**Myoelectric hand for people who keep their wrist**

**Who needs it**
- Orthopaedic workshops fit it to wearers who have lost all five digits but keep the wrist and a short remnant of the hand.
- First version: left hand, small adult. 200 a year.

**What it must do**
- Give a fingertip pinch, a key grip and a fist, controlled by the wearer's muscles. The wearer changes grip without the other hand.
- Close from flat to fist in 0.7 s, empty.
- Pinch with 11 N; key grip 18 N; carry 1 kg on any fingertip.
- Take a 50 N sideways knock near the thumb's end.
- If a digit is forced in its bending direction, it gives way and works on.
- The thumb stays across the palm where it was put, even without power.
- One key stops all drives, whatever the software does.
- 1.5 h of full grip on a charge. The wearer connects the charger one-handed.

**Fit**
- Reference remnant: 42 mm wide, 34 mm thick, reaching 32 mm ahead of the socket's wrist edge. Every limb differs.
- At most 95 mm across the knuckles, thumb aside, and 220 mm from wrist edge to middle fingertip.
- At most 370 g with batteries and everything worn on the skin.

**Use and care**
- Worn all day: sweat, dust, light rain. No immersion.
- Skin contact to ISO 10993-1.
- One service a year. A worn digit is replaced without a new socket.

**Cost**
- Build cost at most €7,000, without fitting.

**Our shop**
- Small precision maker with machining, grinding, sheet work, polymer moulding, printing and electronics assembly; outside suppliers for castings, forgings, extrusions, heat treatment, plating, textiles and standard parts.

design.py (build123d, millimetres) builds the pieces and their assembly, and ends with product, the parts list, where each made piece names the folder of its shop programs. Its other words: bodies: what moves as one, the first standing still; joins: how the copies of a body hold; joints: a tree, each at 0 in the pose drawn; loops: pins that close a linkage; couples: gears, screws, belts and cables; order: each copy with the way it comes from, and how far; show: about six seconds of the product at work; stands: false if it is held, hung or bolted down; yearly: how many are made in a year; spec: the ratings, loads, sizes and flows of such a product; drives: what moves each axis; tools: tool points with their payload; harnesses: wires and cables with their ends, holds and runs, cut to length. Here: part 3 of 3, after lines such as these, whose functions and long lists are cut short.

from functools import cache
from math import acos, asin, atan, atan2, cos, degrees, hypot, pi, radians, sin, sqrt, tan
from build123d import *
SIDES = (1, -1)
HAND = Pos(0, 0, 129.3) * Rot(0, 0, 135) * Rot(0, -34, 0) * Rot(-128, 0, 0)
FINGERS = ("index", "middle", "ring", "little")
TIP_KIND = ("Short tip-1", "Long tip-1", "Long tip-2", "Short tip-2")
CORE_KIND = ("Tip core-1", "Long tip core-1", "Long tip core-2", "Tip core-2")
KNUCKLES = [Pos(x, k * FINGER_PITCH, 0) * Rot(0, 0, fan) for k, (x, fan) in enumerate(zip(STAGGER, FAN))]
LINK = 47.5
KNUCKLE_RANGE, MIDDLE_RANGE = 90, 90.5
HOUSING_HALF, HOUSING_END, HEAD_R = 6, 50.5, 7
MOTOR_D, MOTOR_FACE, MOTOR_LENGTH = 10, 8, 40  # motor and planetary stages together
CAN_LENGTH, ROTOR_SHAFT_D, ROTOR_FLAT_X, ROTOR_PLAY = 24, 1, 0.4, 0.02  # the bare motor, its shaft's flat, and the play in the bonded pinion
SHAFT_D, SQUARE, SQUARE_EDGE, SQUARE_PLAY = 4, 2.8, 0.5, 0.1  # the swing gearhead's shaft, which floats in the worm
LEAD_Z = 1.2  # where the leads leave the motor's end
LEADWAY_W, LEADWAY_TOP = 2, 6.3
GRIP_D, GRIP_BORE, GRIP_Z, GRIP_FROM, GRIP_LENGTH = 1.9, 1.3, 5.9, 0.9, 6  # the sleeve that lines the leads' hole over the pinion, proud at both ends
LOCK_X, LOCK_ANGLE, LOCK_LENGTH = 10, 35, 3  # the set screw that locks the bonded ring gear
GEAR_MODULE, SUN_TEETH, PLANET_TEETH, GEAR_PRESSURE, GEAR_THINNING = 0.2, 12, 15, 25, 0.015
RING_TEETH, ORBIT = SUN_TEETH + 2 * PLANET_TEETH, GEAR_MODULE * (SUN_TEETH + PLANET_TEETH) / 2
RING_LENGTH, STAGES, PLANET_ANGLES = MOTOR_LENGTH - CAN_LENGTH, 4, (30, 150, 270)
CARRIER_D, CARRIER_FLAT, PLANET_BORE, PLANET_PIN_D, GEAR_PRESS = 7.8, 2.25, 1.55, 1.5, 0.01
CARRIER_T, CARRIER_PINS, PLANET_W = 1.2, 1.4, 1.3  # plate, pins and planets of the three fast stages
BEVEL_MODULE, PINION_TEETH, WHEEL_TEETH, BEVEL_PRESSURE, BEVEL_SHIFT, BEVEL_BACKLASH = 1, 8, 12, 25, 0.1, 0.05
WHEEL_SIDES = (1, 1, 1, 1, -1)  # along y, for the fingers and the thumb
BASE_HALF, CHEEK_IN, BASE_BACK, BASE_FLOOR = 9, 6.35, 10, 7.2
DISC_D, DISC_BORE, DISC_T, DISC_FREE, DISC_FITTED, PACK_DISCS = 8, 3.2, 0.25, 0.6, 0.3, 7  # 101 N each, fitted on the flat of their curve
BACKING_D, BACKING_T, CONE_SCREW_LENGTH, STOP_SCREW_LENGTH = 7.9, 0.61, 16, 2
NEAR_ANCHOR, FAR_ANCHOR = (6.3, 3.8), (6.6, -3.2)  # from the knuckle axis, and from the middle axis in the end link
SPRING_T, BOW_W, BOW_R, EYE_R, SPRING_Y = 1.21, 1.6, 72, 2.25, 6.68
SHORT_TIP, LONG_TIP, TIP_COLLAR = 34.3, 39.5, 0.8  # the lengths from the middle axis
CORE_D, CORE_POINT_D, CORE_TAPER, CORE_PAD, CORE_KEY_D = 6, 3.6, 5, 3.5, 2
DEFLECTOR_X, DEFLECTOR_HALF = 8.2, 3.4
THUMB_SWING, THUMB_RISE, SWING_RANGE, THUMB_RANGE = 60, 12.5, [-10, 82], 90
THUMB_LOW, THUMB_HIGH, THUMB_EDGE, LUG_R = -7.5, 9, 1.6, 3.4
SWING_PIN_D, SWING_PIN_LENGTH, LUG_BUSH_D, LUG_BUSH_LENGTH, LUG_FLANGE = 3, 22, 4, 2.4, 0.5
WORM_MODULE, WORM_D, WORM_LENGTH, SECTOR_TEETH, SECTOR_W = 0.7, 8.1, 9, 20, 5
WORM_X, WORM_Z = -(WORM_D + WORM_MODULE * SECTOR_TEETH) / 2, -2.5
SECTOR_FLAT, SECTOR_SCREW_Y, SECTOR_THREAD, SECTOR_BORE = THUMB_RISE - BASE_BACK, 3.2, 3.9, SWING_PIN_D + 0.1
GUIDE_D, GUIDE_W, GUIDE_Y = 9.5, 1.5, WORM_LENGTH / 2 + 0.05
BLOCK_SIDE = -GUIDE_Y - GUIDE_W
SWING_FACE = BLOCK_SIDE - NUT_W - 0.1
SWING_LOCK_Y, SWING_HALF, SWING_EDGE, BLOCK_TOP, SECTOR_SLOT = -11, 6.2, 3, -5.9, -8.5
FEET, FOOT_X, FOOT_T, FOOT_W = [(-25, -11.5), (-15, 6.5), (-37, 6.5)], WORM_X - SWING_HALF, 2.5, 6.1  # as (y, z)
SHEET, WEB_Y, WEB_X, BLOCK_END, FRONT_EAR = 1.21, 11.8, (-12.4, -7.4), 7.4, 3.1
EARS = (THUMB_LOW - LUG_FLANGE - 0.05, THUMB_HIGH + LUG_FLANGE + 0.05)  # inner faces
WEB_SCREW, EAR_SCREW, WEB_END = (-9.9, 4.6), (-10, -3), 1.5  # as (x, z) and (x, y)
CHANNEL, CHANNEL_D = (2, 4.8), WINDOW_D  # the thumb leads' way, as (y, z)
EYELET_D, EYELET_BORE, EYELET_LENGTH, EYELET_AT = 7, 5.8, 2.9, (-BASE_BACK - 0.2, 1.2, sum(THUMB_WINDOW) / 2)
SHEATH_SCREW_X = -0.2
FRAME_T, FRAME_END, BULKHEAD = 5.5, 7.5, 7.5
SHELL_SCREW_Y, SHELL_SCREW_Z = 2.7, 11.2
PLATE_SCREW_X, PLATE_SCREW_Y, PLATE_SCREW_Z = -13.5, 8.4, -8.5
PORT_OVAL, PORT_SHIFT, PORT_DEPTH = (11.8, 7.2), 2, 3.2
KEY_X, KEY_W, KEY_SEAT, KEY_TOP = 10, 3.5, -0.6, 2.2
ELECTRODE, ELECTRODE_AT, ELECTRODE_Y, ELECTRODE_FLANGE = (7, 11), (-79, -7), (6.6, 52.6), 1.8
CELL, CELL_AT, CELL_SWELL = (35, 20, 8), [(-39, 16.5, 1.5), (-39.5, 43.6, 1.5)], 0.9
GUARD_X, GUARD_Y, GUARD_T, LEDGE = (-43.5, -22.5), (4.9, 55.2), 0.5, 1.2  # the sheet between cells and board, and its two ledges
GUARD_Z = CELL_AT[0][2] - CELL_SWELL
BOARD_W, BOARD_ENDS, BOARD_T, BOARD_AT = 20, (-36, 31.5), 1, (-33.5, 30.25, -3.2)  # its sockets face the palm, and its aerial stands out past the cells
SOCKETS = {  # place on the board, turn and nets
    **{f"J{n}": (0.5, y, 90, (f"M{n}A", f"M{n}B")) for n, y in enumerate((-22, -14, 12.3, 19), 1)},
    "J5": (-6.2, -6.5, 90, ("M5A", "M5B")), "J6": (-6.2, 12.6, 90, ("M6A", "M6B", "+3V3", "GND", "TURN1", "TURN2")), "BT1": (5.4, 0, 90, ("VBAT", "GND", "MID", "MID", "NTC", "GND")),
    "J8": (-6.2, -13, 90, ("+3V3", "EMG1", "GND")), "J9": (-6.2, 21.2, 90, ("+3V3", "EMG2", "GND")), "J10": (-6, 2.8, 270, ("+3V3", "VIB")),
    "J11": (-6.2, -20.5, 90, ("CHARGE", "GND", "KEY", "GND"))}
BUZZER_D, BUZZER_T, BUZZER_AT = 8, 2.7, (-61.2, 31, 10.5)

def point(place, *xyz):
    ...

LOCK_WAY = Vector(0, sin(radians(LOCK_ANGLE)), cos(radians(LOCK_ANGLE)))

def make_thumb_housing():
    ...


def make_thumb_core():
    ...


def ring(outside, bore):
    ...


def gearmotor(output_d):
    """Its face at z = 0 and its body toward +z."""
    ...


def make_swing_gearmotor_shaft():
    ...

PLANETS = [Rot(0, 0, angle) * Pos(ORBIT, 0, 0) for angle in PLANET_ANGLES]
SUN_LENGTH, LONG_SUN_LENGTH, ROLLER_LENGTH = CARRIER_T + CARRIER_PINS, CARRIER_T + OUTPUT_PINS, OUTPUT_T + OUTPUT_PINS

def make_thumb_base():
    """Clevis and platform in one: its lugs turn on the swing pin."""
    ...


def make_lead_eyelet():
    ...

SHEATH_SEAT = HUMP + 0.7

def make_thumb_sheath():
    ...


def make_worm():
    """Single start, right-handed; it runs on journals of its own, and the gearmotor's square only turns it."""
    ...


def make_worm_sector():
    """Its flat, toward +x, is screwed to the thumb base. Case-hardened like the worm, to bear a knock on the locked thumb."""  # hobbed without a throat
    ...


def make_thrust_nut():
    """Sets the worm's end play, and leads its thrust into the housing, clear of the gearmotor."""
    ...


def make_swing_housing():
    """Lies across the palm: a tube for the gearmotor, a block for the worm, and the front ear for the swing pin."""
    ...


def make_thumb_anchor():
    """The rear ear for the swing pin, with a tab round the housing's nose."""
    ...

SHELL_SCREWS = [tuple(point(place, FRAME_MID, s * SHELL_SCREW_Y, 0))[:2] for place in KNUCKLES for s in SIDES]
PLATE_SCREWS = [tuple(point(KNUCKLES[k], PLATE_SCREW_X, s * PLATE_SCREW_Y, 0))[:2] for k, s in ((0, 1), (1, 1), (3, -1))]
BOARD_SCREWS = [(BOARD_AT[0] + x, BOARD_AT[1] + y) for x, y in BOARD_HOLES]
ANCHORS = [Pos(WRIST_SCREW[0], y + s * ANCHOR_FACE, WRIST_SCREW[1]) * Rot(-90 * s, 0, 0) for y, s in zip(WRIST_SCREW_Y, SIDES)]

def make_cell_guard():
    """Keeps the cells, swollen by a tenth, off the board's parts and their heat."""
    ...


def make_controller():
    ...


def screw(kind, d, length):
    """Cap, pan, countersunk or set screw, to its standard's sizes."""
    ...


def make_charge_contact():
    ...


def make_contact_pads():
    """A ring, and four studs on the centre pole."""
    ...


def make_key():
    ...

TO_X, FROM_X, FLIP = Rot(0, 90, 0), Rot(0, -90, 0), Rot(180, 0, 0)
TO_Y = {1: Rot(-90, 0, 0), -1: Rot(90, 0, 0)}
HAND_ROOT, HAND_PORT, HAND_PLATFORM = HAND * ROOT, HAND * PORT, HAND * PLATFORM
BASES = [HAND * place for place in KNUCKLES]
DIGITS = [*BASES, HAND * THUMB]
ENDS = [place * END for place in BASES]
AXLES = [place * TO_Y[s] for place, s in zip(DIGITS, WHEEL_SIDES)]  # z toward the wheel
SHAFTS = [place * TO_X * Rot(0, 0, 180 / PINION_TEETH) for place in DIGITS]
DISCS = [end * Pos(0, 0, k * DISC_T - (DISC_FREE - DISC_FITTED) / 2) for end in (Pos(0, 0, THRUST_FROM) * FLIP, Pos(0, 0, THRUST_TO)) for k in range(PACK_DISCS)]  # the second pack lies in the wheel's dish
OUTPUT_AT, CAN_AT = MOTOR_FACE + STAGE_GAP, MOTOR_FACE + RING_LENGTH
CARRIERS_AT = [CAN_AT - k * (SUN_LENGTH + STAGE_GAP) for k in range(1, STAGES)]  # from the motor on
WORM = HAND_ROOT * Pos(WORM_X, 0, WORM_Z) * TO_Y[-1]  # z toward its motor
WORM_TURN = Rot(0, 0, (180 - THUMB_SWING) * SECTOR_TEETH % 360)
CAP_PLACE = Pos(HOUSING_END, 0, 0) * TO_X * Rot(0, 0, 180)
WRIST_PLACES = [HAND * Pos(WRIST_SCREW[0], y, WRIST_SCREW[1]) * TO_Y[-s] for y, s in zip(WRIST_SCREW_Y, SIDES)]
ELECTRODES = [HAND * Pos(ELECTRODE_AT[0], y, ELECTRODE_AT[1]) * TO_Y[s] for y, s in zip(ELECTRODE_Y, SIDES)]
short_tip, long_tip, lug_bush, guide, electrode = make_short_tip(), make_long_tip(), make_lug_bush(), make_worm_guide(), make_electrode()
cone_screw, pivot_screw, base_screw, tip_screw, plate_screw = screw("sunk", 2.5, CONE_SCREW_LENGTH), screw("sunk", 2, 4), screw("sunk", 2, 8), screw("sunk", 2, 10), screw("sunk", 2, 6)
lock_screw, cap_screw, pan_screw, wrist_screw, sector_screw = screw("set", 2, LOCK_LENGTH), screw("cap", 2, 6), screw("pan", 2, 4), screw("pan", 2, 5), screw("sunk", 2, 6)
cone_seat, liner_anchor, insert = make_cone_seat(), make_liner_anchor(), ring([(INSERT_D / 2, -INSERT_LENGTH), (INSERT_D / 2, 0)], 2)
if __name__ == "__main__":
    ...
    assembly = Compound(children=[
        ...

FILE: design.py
        *[place * Pos(DEFLECTOR_X, 0, 0) * FROM_X * tip_screw for place in ENDS],  # Tip screw
        *[place * short_tip for place, kind in zip(ENDS, TIP_KIND) if "Short" in kind],  # Short tip
        *[place * long_tip for place, kind in zip(ENDS, TIP_KIND) if "Long" in kind],  # Long tip
        DIGITS[4] * make_thumb_base(),  # Thumb base-1
        DIGITS[4] * Pos(EYELET_AT) * TO_X * make_lead_eyelet(),  # Lead eyelet-1
        DIGITS[4] * make_thumb_housing(),  # Thumb housing-1
        DIGITS[4] * CAP_PLACE * make_thumb_core(),  # Thumb core-1
        DIGITS[4] * make_thumb_sheath(),  # Thumb sheath-1
        DIGITS[4] * Pos(SHEATH_SCREW_X, 0, SHEATH_SEAT) * screw("pan", 1.6, 3),  # Sheath screw-1
        HAND_PLATFORM * Pos(0, 0, WORM_Z) * make_worm_sector(),  # Worm sector-1
        *[DIGITS[4] * Pos(-BASE_FLOOR, s * SECTOR_SCREW_Y, WORM_Z) * TO_X * sector_screw for s in SIDES],  # Sector screw
        HAND_PLATFORM * Pos(0, 0, THUMB_HIGH) * lug_bush,  # Lug bush-1
        HAND_PLATFORM * Pos(0, 0, THUMB_LOW) * FLIP * lug_bush,  # Lug bush-2
        HAND_ROOT * Pos(0, 0, EARS[1] + SHEET + 0.1 - SWING_PIN_LENGTH) * ring([(1.2, 0), (SWING_PIN_D / 2, 0.3), (SWING_PIN_D / 2, SWING_PIN_LENGTH - 0.3), (1.2, SWING_PIN_LENGTH)], 0),  # Swing pin-1
        HAND_ROOT * make_thumb_anchor(),  # Thumb anchor-1
        HAND_ROOT * make_swing_housing(),  # Swing housing-1
        WORM * WORM_TURN * make_worm(),  # Worm-1
        *[WORM * turn * Pos(0, 0, GUIDE_Y) * guide for turn in (FLIP, Location())],  # Worm guide
        WORM * Pos(0, 0, -BLOCK_SIDE) * make_thrust_nut(),  # Thrust nut-1
        WORM * Pos(0, 0, -SWING_FACE) * gearmotor(SHAFT_D),  # Swing gearmotor-1
        WORM * WORM_TURN * Pos(0, 0, -SWING_FACE) * make_swing_gearmotor_shaft(),  # Swing gearmotor shaft-1
        HAND_ROOT * Pos(WORM_X, SWING_LOCK_Y, WORM_Z + MOTOR_D / 2 - 0.01 + LOCK_LENGTH) * lock_screw,  # Lock screw-6
        HAND_ROOT * Pos(WEB_SCREW[0], WEB_Y + SHEET, WEB_SCREW[1]) * TO_Y[1] * pan_screw,  # Pan screw-1
        HAND_ROOT * Pos(*EAR_SCREW, EARS[1] + SHEET) * pan_screw,  # Pan screw-2
        *[HAND * Pos(x, y, BOARD_AT[2] - BOARD_T) * FLIP * pan_screw for x, y in BOARD_SCREWS],  # Pan screw
        *[HAND * Pos(x, y, SHELL_SCREW_Z) * cap_screw for x, y in SHELL_SCREWS],  # Cap screw
        *[HAND_ROOT * Pos(FOOT_X + FOOT_T, y, z) * TO_X * cap_screw for y, z in FEET],  # Cap screw
        *[HAND * Pos(x, y, PLATE_SCREW_Z) * FLIP * plate_screw for x, y in PLATE_SCREWS],  # Plate screw
        *[place * wrist_screw for place in WRIST_PLACES],  # Wrist screw
        *[HAND * Pos(x, y, BOARD_AT[2]) * FLIP * insert for x, y in BOARD_SCREWS],  # Insert
        *[HAND_ROOT * Pos(FOOT_X, y, z) * TO_X * insert for y, z in FEET],  # Insert
        *[HAND * place * liner_anchor for place in ANCHORS],  # Liner anchor
        HAND * Pos(BOARD_AT) * FLIP * make_controller(),  # Controller-1
        *[HAND * Pos(x, y, z + CELL[2] / 2) * fillet(Box(*CELL).edges(), 1) for x, y, z in CELL_AT],  # Cell
        HAND * Pos(0, 0, GUARD_Z - GUARD_T) * make_cell_guard(),  # Cell guard-1
        *[place * electrode for place in ELECTRODES],  # Electrode
        HAND * Pos(BUZZER_AT) * ring([(BUZZER_D / 2, -BUZZER_T), (BUZZER_D / 2, 0)], 0),  # Vibration motor-1
        HAND_PORT * make_charge_contact(),  # Charge contact-1
        HAND_PORT * make_contact_pads(),  # Contact pads-1
        HAND_PORT * Pos(KEY_X, 0, 0) * make_key(),  # Power key-1
    ])


# ---- The product
def at(place, *xyz):
    return [round(v, 4) for v in point(place, *xyz)]


def way(place, *xyz):
    return [round(v, 6) for v in (point(place, *xyz) - place.position).normalized()]


def put(place, side, travel, *copies):
    return {"put": list(copies), "from": way(place, *side), "travel": travel}


def put_along(place, moves, *copies):
    return {"put": list(copies), "path": [[round(v, 4) for v in point(place, *move) - place.position] for move in moves]}


def hinge(name, on, place, spot, axis, **more):
    return {"name": name, "type": "hinge", "on": on, "moves": name, "at": at(place, *spot), "axis": way(place, *axis), **more}


def copies(name, first, last):
    return [f"{name}-{n}" for n in range(first, last + 1)]


def share(name, n, count):
    """The nth set of so many copies."""
    return copies(name, count * (n - 1) + 1, count * n)


def pair(n):
    """Side and number of the pieces that digit n has two of."""
    return zip(SIDES, (2 * n - 1, 2 * n))


X, Y, Z, BACK_X, BACK_Y, BACK_Z = (1, 0, 0), (0, 1, 0), (0, 0, 1), (-1, 0, 0), (0, -1, 0), (0, 0, -1)
ALLOY, ANODISED, RUBBER = "aluminium 7075-T6", "black anodised", "#2b2c2e rubber"
MADE = {
    "Shell": ("PA12", "#2f2a27 paint"), "Palm plate": ("PA12", "black plastic"), "Port bezel": ("PA12", "black plastic"), "Cell guard": ("PC V0", "black plastic"),
    "Palm pad": ("rubber CR", "black rubber"), "Cuff": ("rubber CR", "black rubber"), "Liner": ("silicone", "#e6c3ab rubber"),
    "Finger frame": (ALLOY, ANODISED), "Finger base": (ALLOY, ANODISED), "Finger housing": (ALLOY, ANODISED), "End link": (ALLOY, ANODISED),
    "Thumb base": (ALLOY, ANODISED), "Thumb housing": (ALLOY, ANODISED), "Swing housing": (ALLOY, ANODISED), "Tip core": (ALLOY, ANODISED), "Long tip core": (ALLOY, ANODISED),
    "Finger cover": ("silicone", RUBBER), "Short tip": ("silicone", RUBBER), "Long tip": ("silicone", RUBBER), "Thumb sheath": ("TPU", RUBBER),
    "Motor cap": ("PA12", "black plastic"), "Thumb core": ("PA12", "black plastic"), "Deflector": ("PA12", "black plastic"),
    "Bevel pinion": ("case-hardening steel 16MnCr5", "blackened steel"), "Bevel wheel": ("case-hardening steel 16MnCr5", "blackened steel"),
    "Worm": ("case-hardening steel 16MnCr5", "nickel"), "Worm sector": ("case-hardening steel 16MnCr5", "nickel"),
    **dict.fromkeys(("Motor pinion", "Sun", "Long sun", "Planet", "Wide planet"), ("case-hardening steel 16MnCr5", "blackened steel")),
    **dict.fromkeys(("Ring gear", "Carrier", "Output carrier"), ("alloy steel 42CrMo4", "blackened steel")),
    "Friction cone": ("stainless steel 420", "blackened steel"), "Disc spring": ("spring steel", "blackened steel"), "Backing washer": ("spring steel", "blackened steel"),
    "Plain axle": ("stainless steel 303", "blackened steel"), "Thrust sleeve": ("stainless steel 303", "stainless steel"),
    "Anchor pin": ("stainless steel 303", "stainless steel"), "Link pin": ("stainless steel 303", "blackened steel"),
    "Bow spring": ("stainless spring steel 301", "stainless steel"), "Thumb anchor": ("stainless steel 304", "black paint"),
    **dict.fromkeys(("Knuckle bush", "Pinion bush", "Nose bush", "Lug bush", "Worm guide"), ("phosphor bronze", "bronze")), "Cone seat": ("phosphor bronze", "blackened steel"),
    "Pivot sleeve": ("phosphor bronze", "nickel"), "Thrust nut": ("stainless steel 303", "stainless steel"), "Lead bush": ("acetal (POM)", "black plastic"),
    "Liner anchor": ("stainless steel 303", "stainless steel"), "Lead eyelet": ("acetal (POM)", "black plastic"), "Controller": ("FR4", "green"),
}
DIGIT_DRIVE = f"coreless DC motor {MOTOR_D} x {CAN_LENGTH} mm, 7.4 V 2.8 W, 18000 rpm idle, shaft with a flat"
SWING_DRIVE = "coreless DC gear motor 10 mm, 7.4 V 2.8 W, 67:1, with magnetic encoder"
CHARGE_SOCKET = "magnetic charge socket 9 mm, 2 poles, 12 V 1 A"
BOUGHT = {
    "Gearmotor": {"bought": DIGIT_DRIVE, "material": "steel", "finish": "steel", "grams": 10.5},
    "Gearmotor shaft": {"bought": DIGIT_DRIVE, "material": "steel", "finish": "steel", "grams": 0.04},
    "Swing gearmotor": {"bought": SWING_DRIVE, "material": "steel", "finish": "steel", "grams": 15},
    "Swing gearmotor shaft": {"bought": SWING_DRIVE, "material": "steel", "finish": "steel", "grams": 0.6},
    "Cell": {"bought": "lithium-polymer cell 802035, 3.7 V 520 mAh 15 C, with protection board and thermistor", "finish": "aluminium", "grams": 11},
    "Electrode": {"bought": "EMG electrode with amplifier, 3.3 V 1 mA", "finish": "dark grey plastic", "grams": 1.5},
    "Vibration motor": {"bought": "coin vibration motor 8 x 2.7, 3 V 70 mA", "finish": "steel", "grams": 0.8},
    "Charge contact": {"bought": CHARGE_SOCKET, "finish": "chrome", "grams": 1.2},
    "Contact pads": {"bought": CHARGE_SOCKET, "finish": "gold", "grams": 0.1},
    "Power key": {"bought": "sealed tactile switch 3.5 x 3.5 x 2.8, 12 V 50 mA", "finish": "black plastic", "grams": 0.1},
    "Lead sleeve": {"bought": f"silicone cable sleeve {GRIP_BORE} x {GRIP_D} x {GRIP_LENGTH}", "material": "silicone", "finish": "black rubber"},
    "Planet pin": {"bought": f"needle roller DIN 5402 {PLANET_PIN_D} x {ROLLER_LENGTH:g}, hardened and ground", "material": "bearing steel 100Cr6", "finish": "steel"},
    "Stop screw": {"bought": f"ISO4026 M2.5x{STOP_SCREW_LENGTH}"},
    "Cone screw": {"bought": f"ISO10642 M2.5x{CONE_SCREW_LENGTH}"}, "Pivot screw": {"bought": "ISO10642 M2x4"}, "Base screw": {"bought": "ISO10642 M2x8"},
    "Tip screw": {"bought": "ISO10642 M2x10"}, "Plate screw": {"bought": "ISO10642 M2x6"}, "Lock screw": {"bought": "ISO4026 M2x3"},
    "Cap screw": {"bought": "ISO4762 M2x6", "finish": "blackened steel"}, "Pan screw": {"bought": "ISO7045 M2x4"},
    "Wrist screw": {"bought": "ISO7045 M2x5", "finish": "blackened steel"}, "Sheath screw": {"bought": "ISO7045 M1.6x3"},
    "Sector screw": {"bought": "ISO10642 M2x6"}, "Insert": {"bought": "INSERT M2x4"}, "Swing pin": {"bought": "ISO2338 3x22"},
}
for bright in ("Cone screw", "Pivot screw", "Base screw", "Tip screw", "Plate screw", "Pan screw", "Sheath screw", "Swing pin"):
    BOUGHT[bright]["finish"] = "stainless steel"

# "glue" on gearmotors, motor pinions, ring gears and pinion bushes is retaining compound that lets go when warmed
# "glue" on covers, caps and lead sleeves is peelable silicone adhesive, and on cells, guard and vibration motor double-sided tape
# "press" on the sheath and the electrodes is stretched rubber, and on the knurled inserts it is setting with heat
# The same silicone closes the drive bay against rain and grit, along the palm plate's seam, round the motor tube, and between the plate's lip and the finger frame,
# where it also fills the mouths of the four lead slots; the leads slide in bushes packed with grease
# Every screw that goes into metal is set with medium threadlocker, and reducers, bevels, discs, worm and bushes are packed with waterproof grease; neither is listed
# The leads are threaded through each digit as it is built, and are listed at the step where they are plugged in
bodies, joints, joins, loops, couples, drives, order = {"palm": ["Shell-1"]}, [], [], [], [], [], []
bodies["thumb swing"] = ["Thumb base-1", "Lead eyelet-1", "Worm sector-1", *copies("Sector screw", 1, 2), *copies("Lug bush", 1, 2), "Bevel wheel-5", "Plain axle-5",
                         "Thrust sleeve-5", *share("Disc spring", 5, len(DISCS)), "Backing washer-5", "Cone seat-5", "Friction cone-5", "Cone screw-5", "Stop screw-5"]
bodies["worm"] = ["Worm-1", "Swing gearmotor shaft-1"]
joints += [hinge("thumb swing", "palm", HAND_ROOT, (0, 0, 0), BACK_Z, range=SWING_RANGE), hinge("worm", "palm", WORM, (0, 0, 0), Z)]
couples.append({"follows": "worm", "drive": "thumb swing", "ratio": SECTOR_TEETH, "between": ["Worm-1", "Worm sector-1"]})
# Motors: 3.93 mN m an ampere, 18,000 rpm idle, rated 2.2 mN m at 0.56 A when cooled by their aluminium bores.
# A knuckle: 410 x 1.5 at 56%, limited to 1 A. The controller counts the amplified ripple of the current for the angle, and zeroes it at the open stop.
# It has no brake; switched off, it yields slowly against its shorted motor. Driven backward, friction helps, and an ampere holds 5 N m: a tight grip is kept by 30% of the current
# that closed it (0.17 A, 0.85 N m, after the rated 0.56 A), and by up to 0.3 A (1.5 N m) while the count shows that a load opens it.
# The swing: 67 x 20 at 32%, limited to 0.68 A, with an encoder. It has no brake: its worm locks itself
drives.append({"joint": "thumb swing", "by": ["Swing gearmotor-1", "Swing gearmotor shaft-1"], "rated": 0.94, "peak": 1.15, "speed": 80, "brake": True})

for n, (name, place) in enumerate(zip((*FINGERS, "thumb"), DIGITS), 1):
    thumb = name == "thumb"
    link, clevis_copy, plug = ("Thumb housing-1", "Thumb base-1", "Thumb core-1") if thumb else (f"Finger housing-{n}", f"Finger base-{n}", f"Motor cap-{n}")
    axle_place, discs = AXLES[n - 1], share("Disc spring", n, len(DISCS))
    bodies[name] = [link, plug, *(f"{kind}-{n}" for kind in ("Gearmotor", "Ring gear", "Lock screw", "Lead sleeve", "Pinion bush", "Nose bush")), *(f"Knuckle bush-{m}" for s, m in pair(n))]
    rollers = share("Planet pin", n, len(PLANETS))
    bodies[f"{name} pinion"] = [f"Bevel pinion-{n}", f"Output carrier-{n}", *rollers]
    joints += [hinge(name, "thumb swing" if thumb else "palm", place, (0, 0, 0), Y, range=[0, THUMB_RANGE if thumb else KNUCKLE_RANGE]),
               hinge(f"{name} pinion", name, place, (MOTOR_FACE, 0, 0), X)]
    couples.append({"follows": f"{name} pinion", "drive": name, "ratio": WHEEL_SIDES[n - 1] * WHEEL_TEETH / PINION_TEETH, "between": [f"Bevel pinion-{n}", f"Bevel wheel-{n}"]})
    drives.append({"joint": name, "by": [f"Gearmotor-{n}", f"Gearmotor shaft-{n}"], "rated": 0.75, "peak": 1.33, "speed": 171, "brake": False})
    joins += [*([copy, link, "glue"] for copy in (f"Pinion bush-{n}", f"Ring gear-{n}", f"Gearmotor-{n}", f"Lead sleeve-{n}", plug)), [f"Nose bush-{n}", link, "press"],
              *([f"Knuckle bush-{m}", link, "press"] for s, m in pair(n)), [f"Cone seat-{n}", clevis_copy, "press"]]
    order.append({"group": f"{name} base", "steps": [{"put": [clevis_copy]}, put(axle_place, Z, 6, f"Cone seat-{n}")]})
    # The reducer, from the motor on: each shaft's sun drives the planets on the next shaft's carrier
    shafts = [f"{name} rotor", *(f"{name} carrier {k}" for k in range(1, STAGES)), f"{name} pinion"]
    hubs = [f"Gearmotor shaft-{n}", *share("Carrier", n, STAGES - 1), f"Output carrier-{n}"]
    suns = [f"Motor pinion-{n}", *share("Sun", n, STAGES - 2), f"Long sun-{n}"]
    planet_sets = [*(share("Planet", (STAGES - 1) * (n - 1) + k, len(PLANETS)) for k in range(1, STAGES)), share("Wide planet", n, len(PLANETS))]
    plates, stack = [CAN_AT, *CARRIERS_AT], []
    for k in reversed(range(STAGES)):
        fast, slow = shafts[k:k + 2]
        bodies[fast] = [hubs[k], suns[k]]
        joints.append(hinge(fast, name, place, (plates[k], 0, 0), X))
        couples.append({"follows": fast, "drive": slow, "ratio": 1 + RING_TEETH / SUN_TEETH, "between": [suns[k], planet_sets[k][0]], "planet": True})
        for letter, copy, spot in zip("abc", planet_sets[k], PLANETS):
            planet_name = f"{name} planet {k + 1}{letter}"
            bodies[planet_name] = [copy]
            joints.append(hinge(planet_name, slow, SHAFTS[n - 1] * spot, (0, 0, plates[k] - PLANET_W / 2), Z))
            couples.append({"follows": planet_name, "drive": slow, "ratio": -RING_TEETH / PLANET_TEETH, "between": [copy, f"Ring gear-{n}"], "planet": True})
        pressed = suns[k + 1:k + 2] or rollers
        joins += [[copy, hubs[k + 1], "press"] for copy in pressed]
        order.append({"group": f"{name} stage {k + 1}", "steps": [{"put": [hubs[k + 1]]}, put(place, BACK_X, 10, *pressed)]})
        stack = [put(place, BACK_X, 20, *planet_sets[k]), put(place, BACK_X, 20, f"@{name} stage {k + 1}"), *stack]
    joins.append([suns[0], hubs[0], "glue"])
    order.append({"group": f"{name} drive", "steps": [{"put": [f"Gearmotor-{n}", hubs[0]]}, put(place, BACK_X, 5, suns[0]), put(place, BACK_X, 5, f"Ring gear-{n}"), *stack,
                                                      *(put(place, BACK_X, 10, f"{kind}-{n}") for kind in ("Pinion bush", "Bevel pinion"))]})
    steps = [{"put": [link]}, put(place, X, 55, f"Nose bush-{n}"), put(place, X, 55, f"@{name} drive"), put(place, tuple(LOCK_WAY), 10, f"Lock screw-{n}"), put(place, X, 10, plug),
             put(place, BACK_X, 16, f"Lead sleeve-{n}"), *(put(axle_place, Z, 12, copy) for copy in (f"Thrust sleeve-{n}", *discs[PACK_DISCS:], f"Bevel wheel-{n}")),
             *(put(axle_place, BACK_Z, 8, copy) for copy in (*discs[:PACK_DISCS], f"Backing washer-{n}")), *(put(place, (0, s, 0), 8, f"Knuckle bush-{m}") for s, m in pair(n)),
             put(place, BACK_X, 25, "@platform" if thumb else f"@{name} base"), put(axle_place, BACK_Z, 8, f"Plain axle-{n}"), put(axle_place, Z, 8, f"Friction cone-{n}"),
             put(axle_place, BACK_Z, 20, f"Cone screw-{n}"), put(axle_place, Z, 5, f"Stop screw-{n}")]
    if thumb:
        bodies[name] += ["Thumb sheath-1", "Sheath screw-1"]
        joins += [["Thumb sheath-1", link, "press"], ["Lug bush-1", clevis_copy, "press"], ["Lug bush-2", clevis_copy, "press"], ["Lead eyelet-1", clevis_copy, "press"]]
        steps += [put(place, X, 70, "Thumb sheath-1"), put(place, Z, 8, "Sheath screw-1")]
        order.append({"group": "platform", "steps": [{"put": ["@thumb base"]}, put(place, Z, 6, "Lug bush-1"), put(place, BACK_Z, 6, "Lug bush-2"),
                                                     put(place, BACK_X, 12, "Worm sector-1"), put(place, X, 22, *copies("Sector screw", 1, 2)), put(place, X, 22, "Lead eyelet-1")]})
    else:
        end, tip, core_copy, middle = ENDS[n - 1], TIP_KIND[n - 1], CORE_KIND[n - 1], f"{name} tip"
        bodies[name] += [f"Finger cover-{n}", *(f"Pivot {kind}-{m}" for kind in ("sleeve", "screw") for s, m in pair(n))]
        bodies[middle] = [f"End link-{n}", f"Deflector-{n}", core_copy, f"Tip screw-{n}", tip, *(f"Link pin-{m}" for s, m in pair(n))]
        joints.append(hinge(middle, name, place, (LINK, 0, 0), Y, range=[0, MIDDLE_RANGE]))
        joins += [[f"Finger cover-{n}", link, "glue"], [tip, core_copy, "overmould"], [f"Lead bush-{n}", clevis_copy, "press"]]
        linkage = [step for s, m in pair(n) for step in (put(end, BACK_Z, 12, f"Bow spring-{m}"), put(end, (0, s, 0), 6, f"Link pin-{m}"))]
        order.append({"group": f"{name} pad", "steps": [{"put": [core_copy]}, put(end, X, 25, tip)]})
        order.append({"group": middle, "steps": [{"put": [f"End link-{n}"]}, *linkage, put(end, BACK_X, 22, f"Deflector-{n}"), put(end, X, 8, f"@{name} pad"),
                                                 put(end, BACK_X, 25, f"Tip screw-{n}")]})
        steps += [put(place, BACK_X, 12, f"Lead bush-{n}"), put_along(place, [(5, 0, -3), (0, 0, -18)], f"@{middle}")]
        for s, m in pair(n):
            rod_name = f"{name} {'far' if s > 0 else 'near'} spring"
            bodies[rod_name] = [f"Bow spring-{m}"]
            joints.append(hinge(rod_name, "palm", place, (NEAR_ANCHOR[0], s * SPRING_Y, NEAR_ANCHOR[1]), Y))
            loops.append({"between": [rod_name, middle], "at": at(end, FAR_ANCHOR[0], s * SPRING_Y, FAR_ANCHOR[1]), "axis": way(end, *Y)})
            joins += [[f"Anchor pin-{m}", clevis_copy, "press"], [f"Link pin-{m}", f"End link-{n}", "press"]]
            steps += [put(place, (0, s, 0), 6, f"Anchor pin-{m}", f"Pivot sleeve-{m}"), put(place, (0, s, 0), 8, f"Pivot screw-{m}")]
        steps.append(put_along(place, [(22, 0, -1), (55, 0, -28)], f"Finger cover-{n}"))  # stretched over the end link
    order.append({"group": name, "steps": steps})

joins += [["Swing gearmotor-1", "Swing housing-1", "glue"], ["Lead bush-5", "Swing housing-1", "press"],
          ["Swing pin-1", "Swing housing-1", "press"],
          *([insert_copy, "Shell-1", "press"] for insert_copy in copies("Insert", 1, 5)), *(["Liner-1", copy, "overmould"] for copy in copies("Liner anchor", 1, 2)),
          *([copy, "Shell-1", "glue"] for copy in ("Port bezel-1", "Cell-1", "Cell-2", "Cell guard-1", "Vibration motor-1", "Cuff-1")),
          ["Charge contact-1", "Port bezel-1", "glue"], ["Power key-1", "Port bezel-1", "glue"], ["Palm pad-1", "Palm plate-1", "glue"],
          ["Electrode-1", "Liner-1", "press"], ["Electrode-2", "Liner-1", "press"],
          ["Contact pads-1", "Charge contact-1", "glue"]]  # sold potted, as one unit
order += [
    {"group": "fingers", "steps": [{"put": ["Finger frame-1"]}, *(step for n, (name, place) in enumerate(zip(FINGERS, BASES), 1) for step in (
        put(place, X, 110, f"@{name}"), put(place, BACK_X, 18, *copies("Base screw", 2 * n - 1, 2 * n))))]},
    {"group": "guided worm", "steps": [{"put": ["Worm-1"]}, put(WORM, BACK_Z, 6, "Worm guide-1"), put(WORM, Z, 6, "Worm guide-2")]},
    {"group": "thumb unit", "steps": [
        {"put": ["Swing housing-1"]}, put(WORM, Z, 60, "@guided worm"), put(WORM, Z, 50, "Thrust nut-1"),
        put(WORM, Z, 60, "Swing gearmotor-1", "Swing gearmotor shaft-1"), put(HAND_ROOT, Z, 12, "Lock screw-6"),
        put(HAND_ROOT, X, 12, "Lead bush-5"), put(HAND_ROOT, X, 20, "@thumb"), put(HAND_ROOT, Z, 15, "Thumb anchor-1"), put(HAND_ROOT, Y, 8, "Pan screw-1"), put(HAND_ROOT, Z, 8, "Pan screw-2"),
        put(HAND_ROOT, Z, 25, "Swing pin-1")]},
    {"group": "port", "steps": [{"put": ["Port bezel-1"]}, put(HAND_PORT, Z, 8, "Charge contact-1", "Contact pads-1"), put(HAND_PORT, Z, 8, "Power key-1")]},
    {"group": "liner", "steps": [{"put": copies("Liner anchor", 1, 2)}, {"put": ["Liner-1"], "in_place": "poured"}, put(HAND, BACK_Y, 10, "Electrode-1"), put(HAND, Y, 10, "Electrode-2")]},
    {"put": ["Shell-1"]}, put(HAND, BACK_Z, 25, *copies("Insert", 1, 2)), put(HAND_ROOT, X, 25, *copies("Insert", 3, 5)),
    put(HAND_PORT, Z, 15, "@port"), put_along(HAND, [(0, 0, -1.85), (14.5, 0, 0), (0, 0, -30)], "Cell-1"), put(HAND, BACK_Z, 30, "Cell-2", "Vibration motor-1"),
    put_along(HAND, [(0, 0, -5), (3, 0, -25)], "Cell guard-1"), put(HAND, (0.15, 0.2, -1), 30, "Controller-1"), put(HAND, BACK_Z, 30, *copies("Pan screw", 3, 4)),
    put(HAND, BACK_Z, 30, "@fingers"), put(HAND, Z, 12, *copies("Cap screw", 1, 8)), put(HAND, BACK_Z, 40, "@liner"),
    put(HAND_ROOT, X, 30, "@thumb unit"), put(HAND_ROOT, X, 30, *copies("Cap screw", 9, 11)),
    put(HAND, BACK_Z, 70, "Palm plate-1"), put(HAND, BACK_Z, 20, *copies("Plate screw", 1, 3)),
    put(HAND, BACK_Y, 15, "Wrist screw-1"), put(HAND, Y, 15, "Wrist screw-2"),
    put(HAND, BACK_Z, 70, "Palm pad-1"), put(HAND, Z, 30, "Cuff-1"),
]

# Supply rails
#   CHARGE 5 V 0.5 A through the magnetic contact (J11.1, J11.2) to the charger U7, which balances the cells by their midpoint (BT1.3),
#          stops by their thermistor (BT1.5) outside 0 to 60 deg C, and works with the hand switched off
#   VBAT   7.4 V, two protected cells in series on the Pico-Lock socket BT1 (5.5 A a pin), behind a 5 A time-lag fuse
#   VM     7.4 V, 2.8 A with five digits moving at rated load, 5 A for the instant of a common start. Holding the rated grip takes 0.14 A from the cells:
#          the bridges chop, and five still motors with 7 ohms in circuit turn 1 W to heat at 0.17 A.
#          Q1 switches it, and the key (J11.3, J11.4) works Q1 through the latch U6: a press cuts all drives, whatever the controller does.
#          The controller measures VM, and warns by the vibration motor before the cells run out
#          While VM is on, U6 holds open K1 to K5 with 10 mA in all: normally closed solid-state relays, 60 V 0.5 A, at most 2.5 ohms, across J1 to J5.
#          When VM goes they short the digits' motors, so that a loaded finger opens slowly; the bridges start 10 ms after VM, when the relays are open
#   +3V3   0.1 A from the regulator, for the radio controller, the current amplifiers U8 and U9, the electrodes, the encoder and the vibration motor
# Loads
#   index J1 and middle J2 on bridge U2; ring J3 and little J4 on U4; thumb J5 and thumb swing J6 on U3; 0.56 A each
#   the swing's encoder on J6 and the electrodes on J8 and J9, to the controller's inputs; vibration motor on the PicoBlade socket J10, which takes no other lead, switched by Q2
def socket(ref):
    return {"board": "Controller-1", "ref": ref, "keyed": "each lead is marked with its socket's number"}


def leads(copy, place, spot, out, row):
    return {"on": copy, "by": "lead", "at": at(place, *spot), "out": way(place, *out), "row": way(place, *row), "pitch": 0.8}


def wires(ref, unit, colours, amps, first=1):
    return [[net, f"plug.{first + k}", f"{unit}.{k + 1}", f"AWG30 flex {colour}", amps] for k, (net, colour) in enumerate(zip(SOCKETS[ref][3][first - 1:], colours))]


def over_socket(ref, dx, dy=0.0, dz=-10):
    return at(HAND * Pos(BOARD_AT), SOCKETS[ref][0] + dx, SOCKETS[ref][1] + dy, dz)


def from_behind(ref):
    """Up between the board and the swing housing, and over into a plug of the rear row."""
    return [over_socket(ref, -6, dz=-3), over_socket(ref, -3.2), "plug"]


def in_hand(*spots):
    return [at(HAND, *spot) for spot in spots]


LEADWAY_Z = (MOTOR_D / 2 + LEADWAY_TOP) / 2
DIGIT_LEADS = (52, 52, 53, 50, 101)  # free length from the lead sleeve to the plug
THUMB_BOW = (-2.5, 3.6, 4)  # the thumb's leads are dressed in a bow that stands off the swing pin
harnesses = []
for n, (name, place, free) in enumerate(zip((*FINGERS, "thumb"), DIGITS, DIGIT_LEADS), 1):
    ref, back = f"J{n}", MOTOR_FACE + MOTOR_LENGTH
    if name == "thumb":
        route = [at(place, -BASE_FLOOR - 1, 2.8, 3.5), at(HAND_ROOT, *THUMB_BOW), at(HAND_ROOT, BLOCK_TOP, *CHANNEL), at(HAND_ROOT, FOOT_X, *CHANNEL),
                 *in_hand((-62, 9, 0), (-52, 21, -0.7)), *from_behind(ref)]
    else:
        aside = (point(KNUCKLES[n - 1], -BASE_BACK - FRAME_T, 0, 0).Y - BOARD_AT[1] - SOCKETS[ref][1]) / 4
        route = [at(place, -BASE_FLOOR, 0, 0.5), at(place, -BASE_BACK - FRAME_T, 0, -0.5), over_socket(ref, 9, 2 * aside, -4), over_socket(ref, 2.8, aside), "plug"]
    harnesses.append({
        "name": f"{name.capitalize()} motor", "after": "Cap screw-11",
        "ends": {"motor": {**leads(f"Gearmotor-{n}", place, (back, 0, LEAD_Z), X, Y), "after": f"Gearmotor-{n}"}, "plug": {**socket(ref), "fitted_in_place": True}},
        "holds": {"rear": {"by": "glue", "on": f"Gearmotor-{n}", "at": at(place, back - 3, 0, LEADWAY_Z), "along": way(place, *BACK_X), "after": f"Gearmotor-{n}"},
                  "front": {"by": f"Lead sleeve-{n}", "at": at(place, GRIP_FROM + GRIP_LENGTH / 2, 0, GRIP_Z), "along": way(place, *BACK_X), "after": f"Lead sleeve-{n}"}},
        "runs": [["motor", 11, at(place, back + 2.4, 0, 3.4), "rear", 41.2, "front", free, at(place, -3.2, 0, 3.4), *route]], "wires": wires(ref, "motor", ("red", "black"), 0.56)})
harnesses += [
    {"name": "Swing motor", "after": "Cap screw-11",
     "wires": wires("J6", "motor", ("red", "black"), 0.56) + wires("J6", "motor", ("red", "black", "orange", "blue", "white", "green"), 0.01)[2:],
     "ends": {"motor": leads("Swing gearmotor-1", WORM, (0, 0, MOTOR_LENGTH - SWING_FACE), Z, Y), "plug": socket("J6")},
     "runs": [["motor", 32, *in_hand((-52, 58.5, -9.5), (-46, 53, -11)), over_socket("J6", -3, 2), "plug"]]},
    *({"name": f"Electrode {k}", "after": "Cap screw-11", "wires": wires(ref, "electrode", ("red", "white", "black"), 0.001),
       "ends": {"electrode": leads(f"Electrode-{k}", ELECTRODES[k - 1], (0, -s * (ELECTRODE[1] / 2 + 1), -0.9), (0, -s, 0), X), "plug": socket(ref)},
       "runs": [["electrode", free, *in_hand(*spots), *from_behind(ref)]]}
      for k, s, ref, free, spots in ((1, 1, "J8", 60, [(-75, 6.5, 2.5), (-68, 9, 1), (-61, 14, 0), (-52, 19.5, -0.6)]), (2, -1, "J9", 55, [(-75, 53, 2.5), (-62, 55, 0), (-52, 53, -0.6)]))),
    {"name": "Vibration motor", "after": "Cap screw-11", "wires": wires("J10", "motor", ("red", "blue"), 0.07),
     "ends": {"motor": leads("Vibration motor-1", HAND * Pos(BUZZER_AT), (0, BUZZER_D / 2, -2), Y, X), "plug": socket("J10")},
     "runs": [["motor", 40, *in_hand((-58, 37.5, 4), (-52, 36, -0.7)), *from_behind("J10")]]},
    {"name": "Port", "after": "Cap screw-11", "wires": wires("J11", "contact", ("red", "black"), 0.5) + wires("J11", "key", ("yellow", "black"), 0.001, 3),
     "ends": {"contact": leads("Charge contact-1", HAND_PORT, (0, 0, -PORT_DEPTH), BACK_Z, X),
              "key": {**leads("Power key-1", HAND_PORT, (KEY_X, 0, KEY_SEAT), BACK_Z, X), "after": "Power key-1"},
              "plug": {**socket("J11"), "fitted_in_place": True}},
     "holds": {"fork": {"at": over_socket("J11", -5.3, -3, -2.3), "along": way(HAND, *BACK_Z)}},
     "runs": [["contact", 21, *in_hand((-53, 4.5, 1.8), (-47, 4.5, 2)), "fork", 16, over_socket("J11", -3.2, -1), "plug"], ["key", 17, "fork"]]},
    {"name": "Battery", "after": "Pan screw-4",
     "ends": {**{f"cell{k}": {**leads(f"Cell-{k}", HAND * Pos(spot), (CELL[0] / 2, 5 * s, CELL[2] / 2), X, Y), "pitch": 1.6} for k, (spot, s) in enumerate(zip(CELL_AT, SIDES), 1)},
              "plug": {**socket("BT1"), "amps": 5.5}},
     "runs": [["cell1", 25, *in_hand((-16, 25, 0)), "plug"], ["cell2", 26, *in_hand((-18, 35, 0)), "plug"]],
     "wires": [["VBAT", "plug.1", "cell2.2", "AWG24 silicone red", 2.9], ["MID", "plug.3", "cell2.1", "AWG24 silicone white", 2.9], ["MID", "plug.4", "cell1.3", "AWG24 silicone white", 2.9],
               ["GND", "plug.2", "cell1.4", "AWG24 silicone black", 2.9], ["NTC", "plug.5", "cell1.2", "AWG26 silicone yellow", 0.001], ["GND", "plug.6", "cell1.1", "AWG26 silicone blue", 0.001]]},
]


def fingers_at(angle):
    return dict.fromkeys(FINGERS, angle)


made_pieces = {name: {"folder": name.lower().replace(" ", "_"), "material": material, "finish": finish} for name, (material, finish) in MADE.items()}
made_pieces["Disc spring"]["flexible"] = True
product = {
    "name": "Myoelectric prosthetic hand",
    "yearly": 200,
    "pieces": {**made_pieces, **BOUGHT},
    "bodies": bodies, "joins": joins, "joints": joints, "loops": loops, "couples": couples, "drives": drives, "harnesses": harnesses, "order": order,
    "tools": [*({"on": tip, "at": at(end, (SHORT_TIP if "Short" in tip else LONG_TIP) - 6, 0, -4), "payload_kg": 1} for tip, end in zip(TIP_KIND, ENDS)),
              {"on": "Thumb sheath-1", "at": at(DIGITS[4], HOUSING_END, 0, -7), "payload_kg": 1.5}],
    "show": [{"move": {"thumb swing": 55}, "seconds": 0.9}, {"move": {"index": 56, "middle": 60, "thumb": 49}, "seconds": 1},  # precision pinch
             {"move": {**fingers_at(0), "thumb": 0}, "seconds": 0.8}, {"move": {**fingers_at(87), "thumb swing": 5}, "seconds": 1.2},  # fist
             {"move": {"thumb": 76.5}, "seconds": 1},  # key pinch
             {"move": {**fingers_at(0), "thumb swing": 0, "thumb": 0}, "seconds": 1.2}],
    "stands": False,  # it is worn
    "spec": {"grams": 370, "volts": 7.4,
             "loads": [{"on": "Tip core-1", "newtons": 11, "way": way(ENDS[0], *Z), "at": at(ENDS[0], SHORT_TIP - 6, 0, -CORE_POINT_D / 2)},  # precision pinch
                       {"on": "Thumb housing-1", "newtons": 18, "way": way(DIGITS[4], *Z), "at": at(DIGITS[4], HOUSING_END, 0, -HOUSING_HALF)},  # lateral pinch
                       {"on": "Thumb housing-1", "newtons": 50, "way": way(DIGITS[4], *Y), "at": at(DIGITS[4], HOUSING_END, -HOUSING_HALF, 0)}]},  # a knock against the locked worm
}
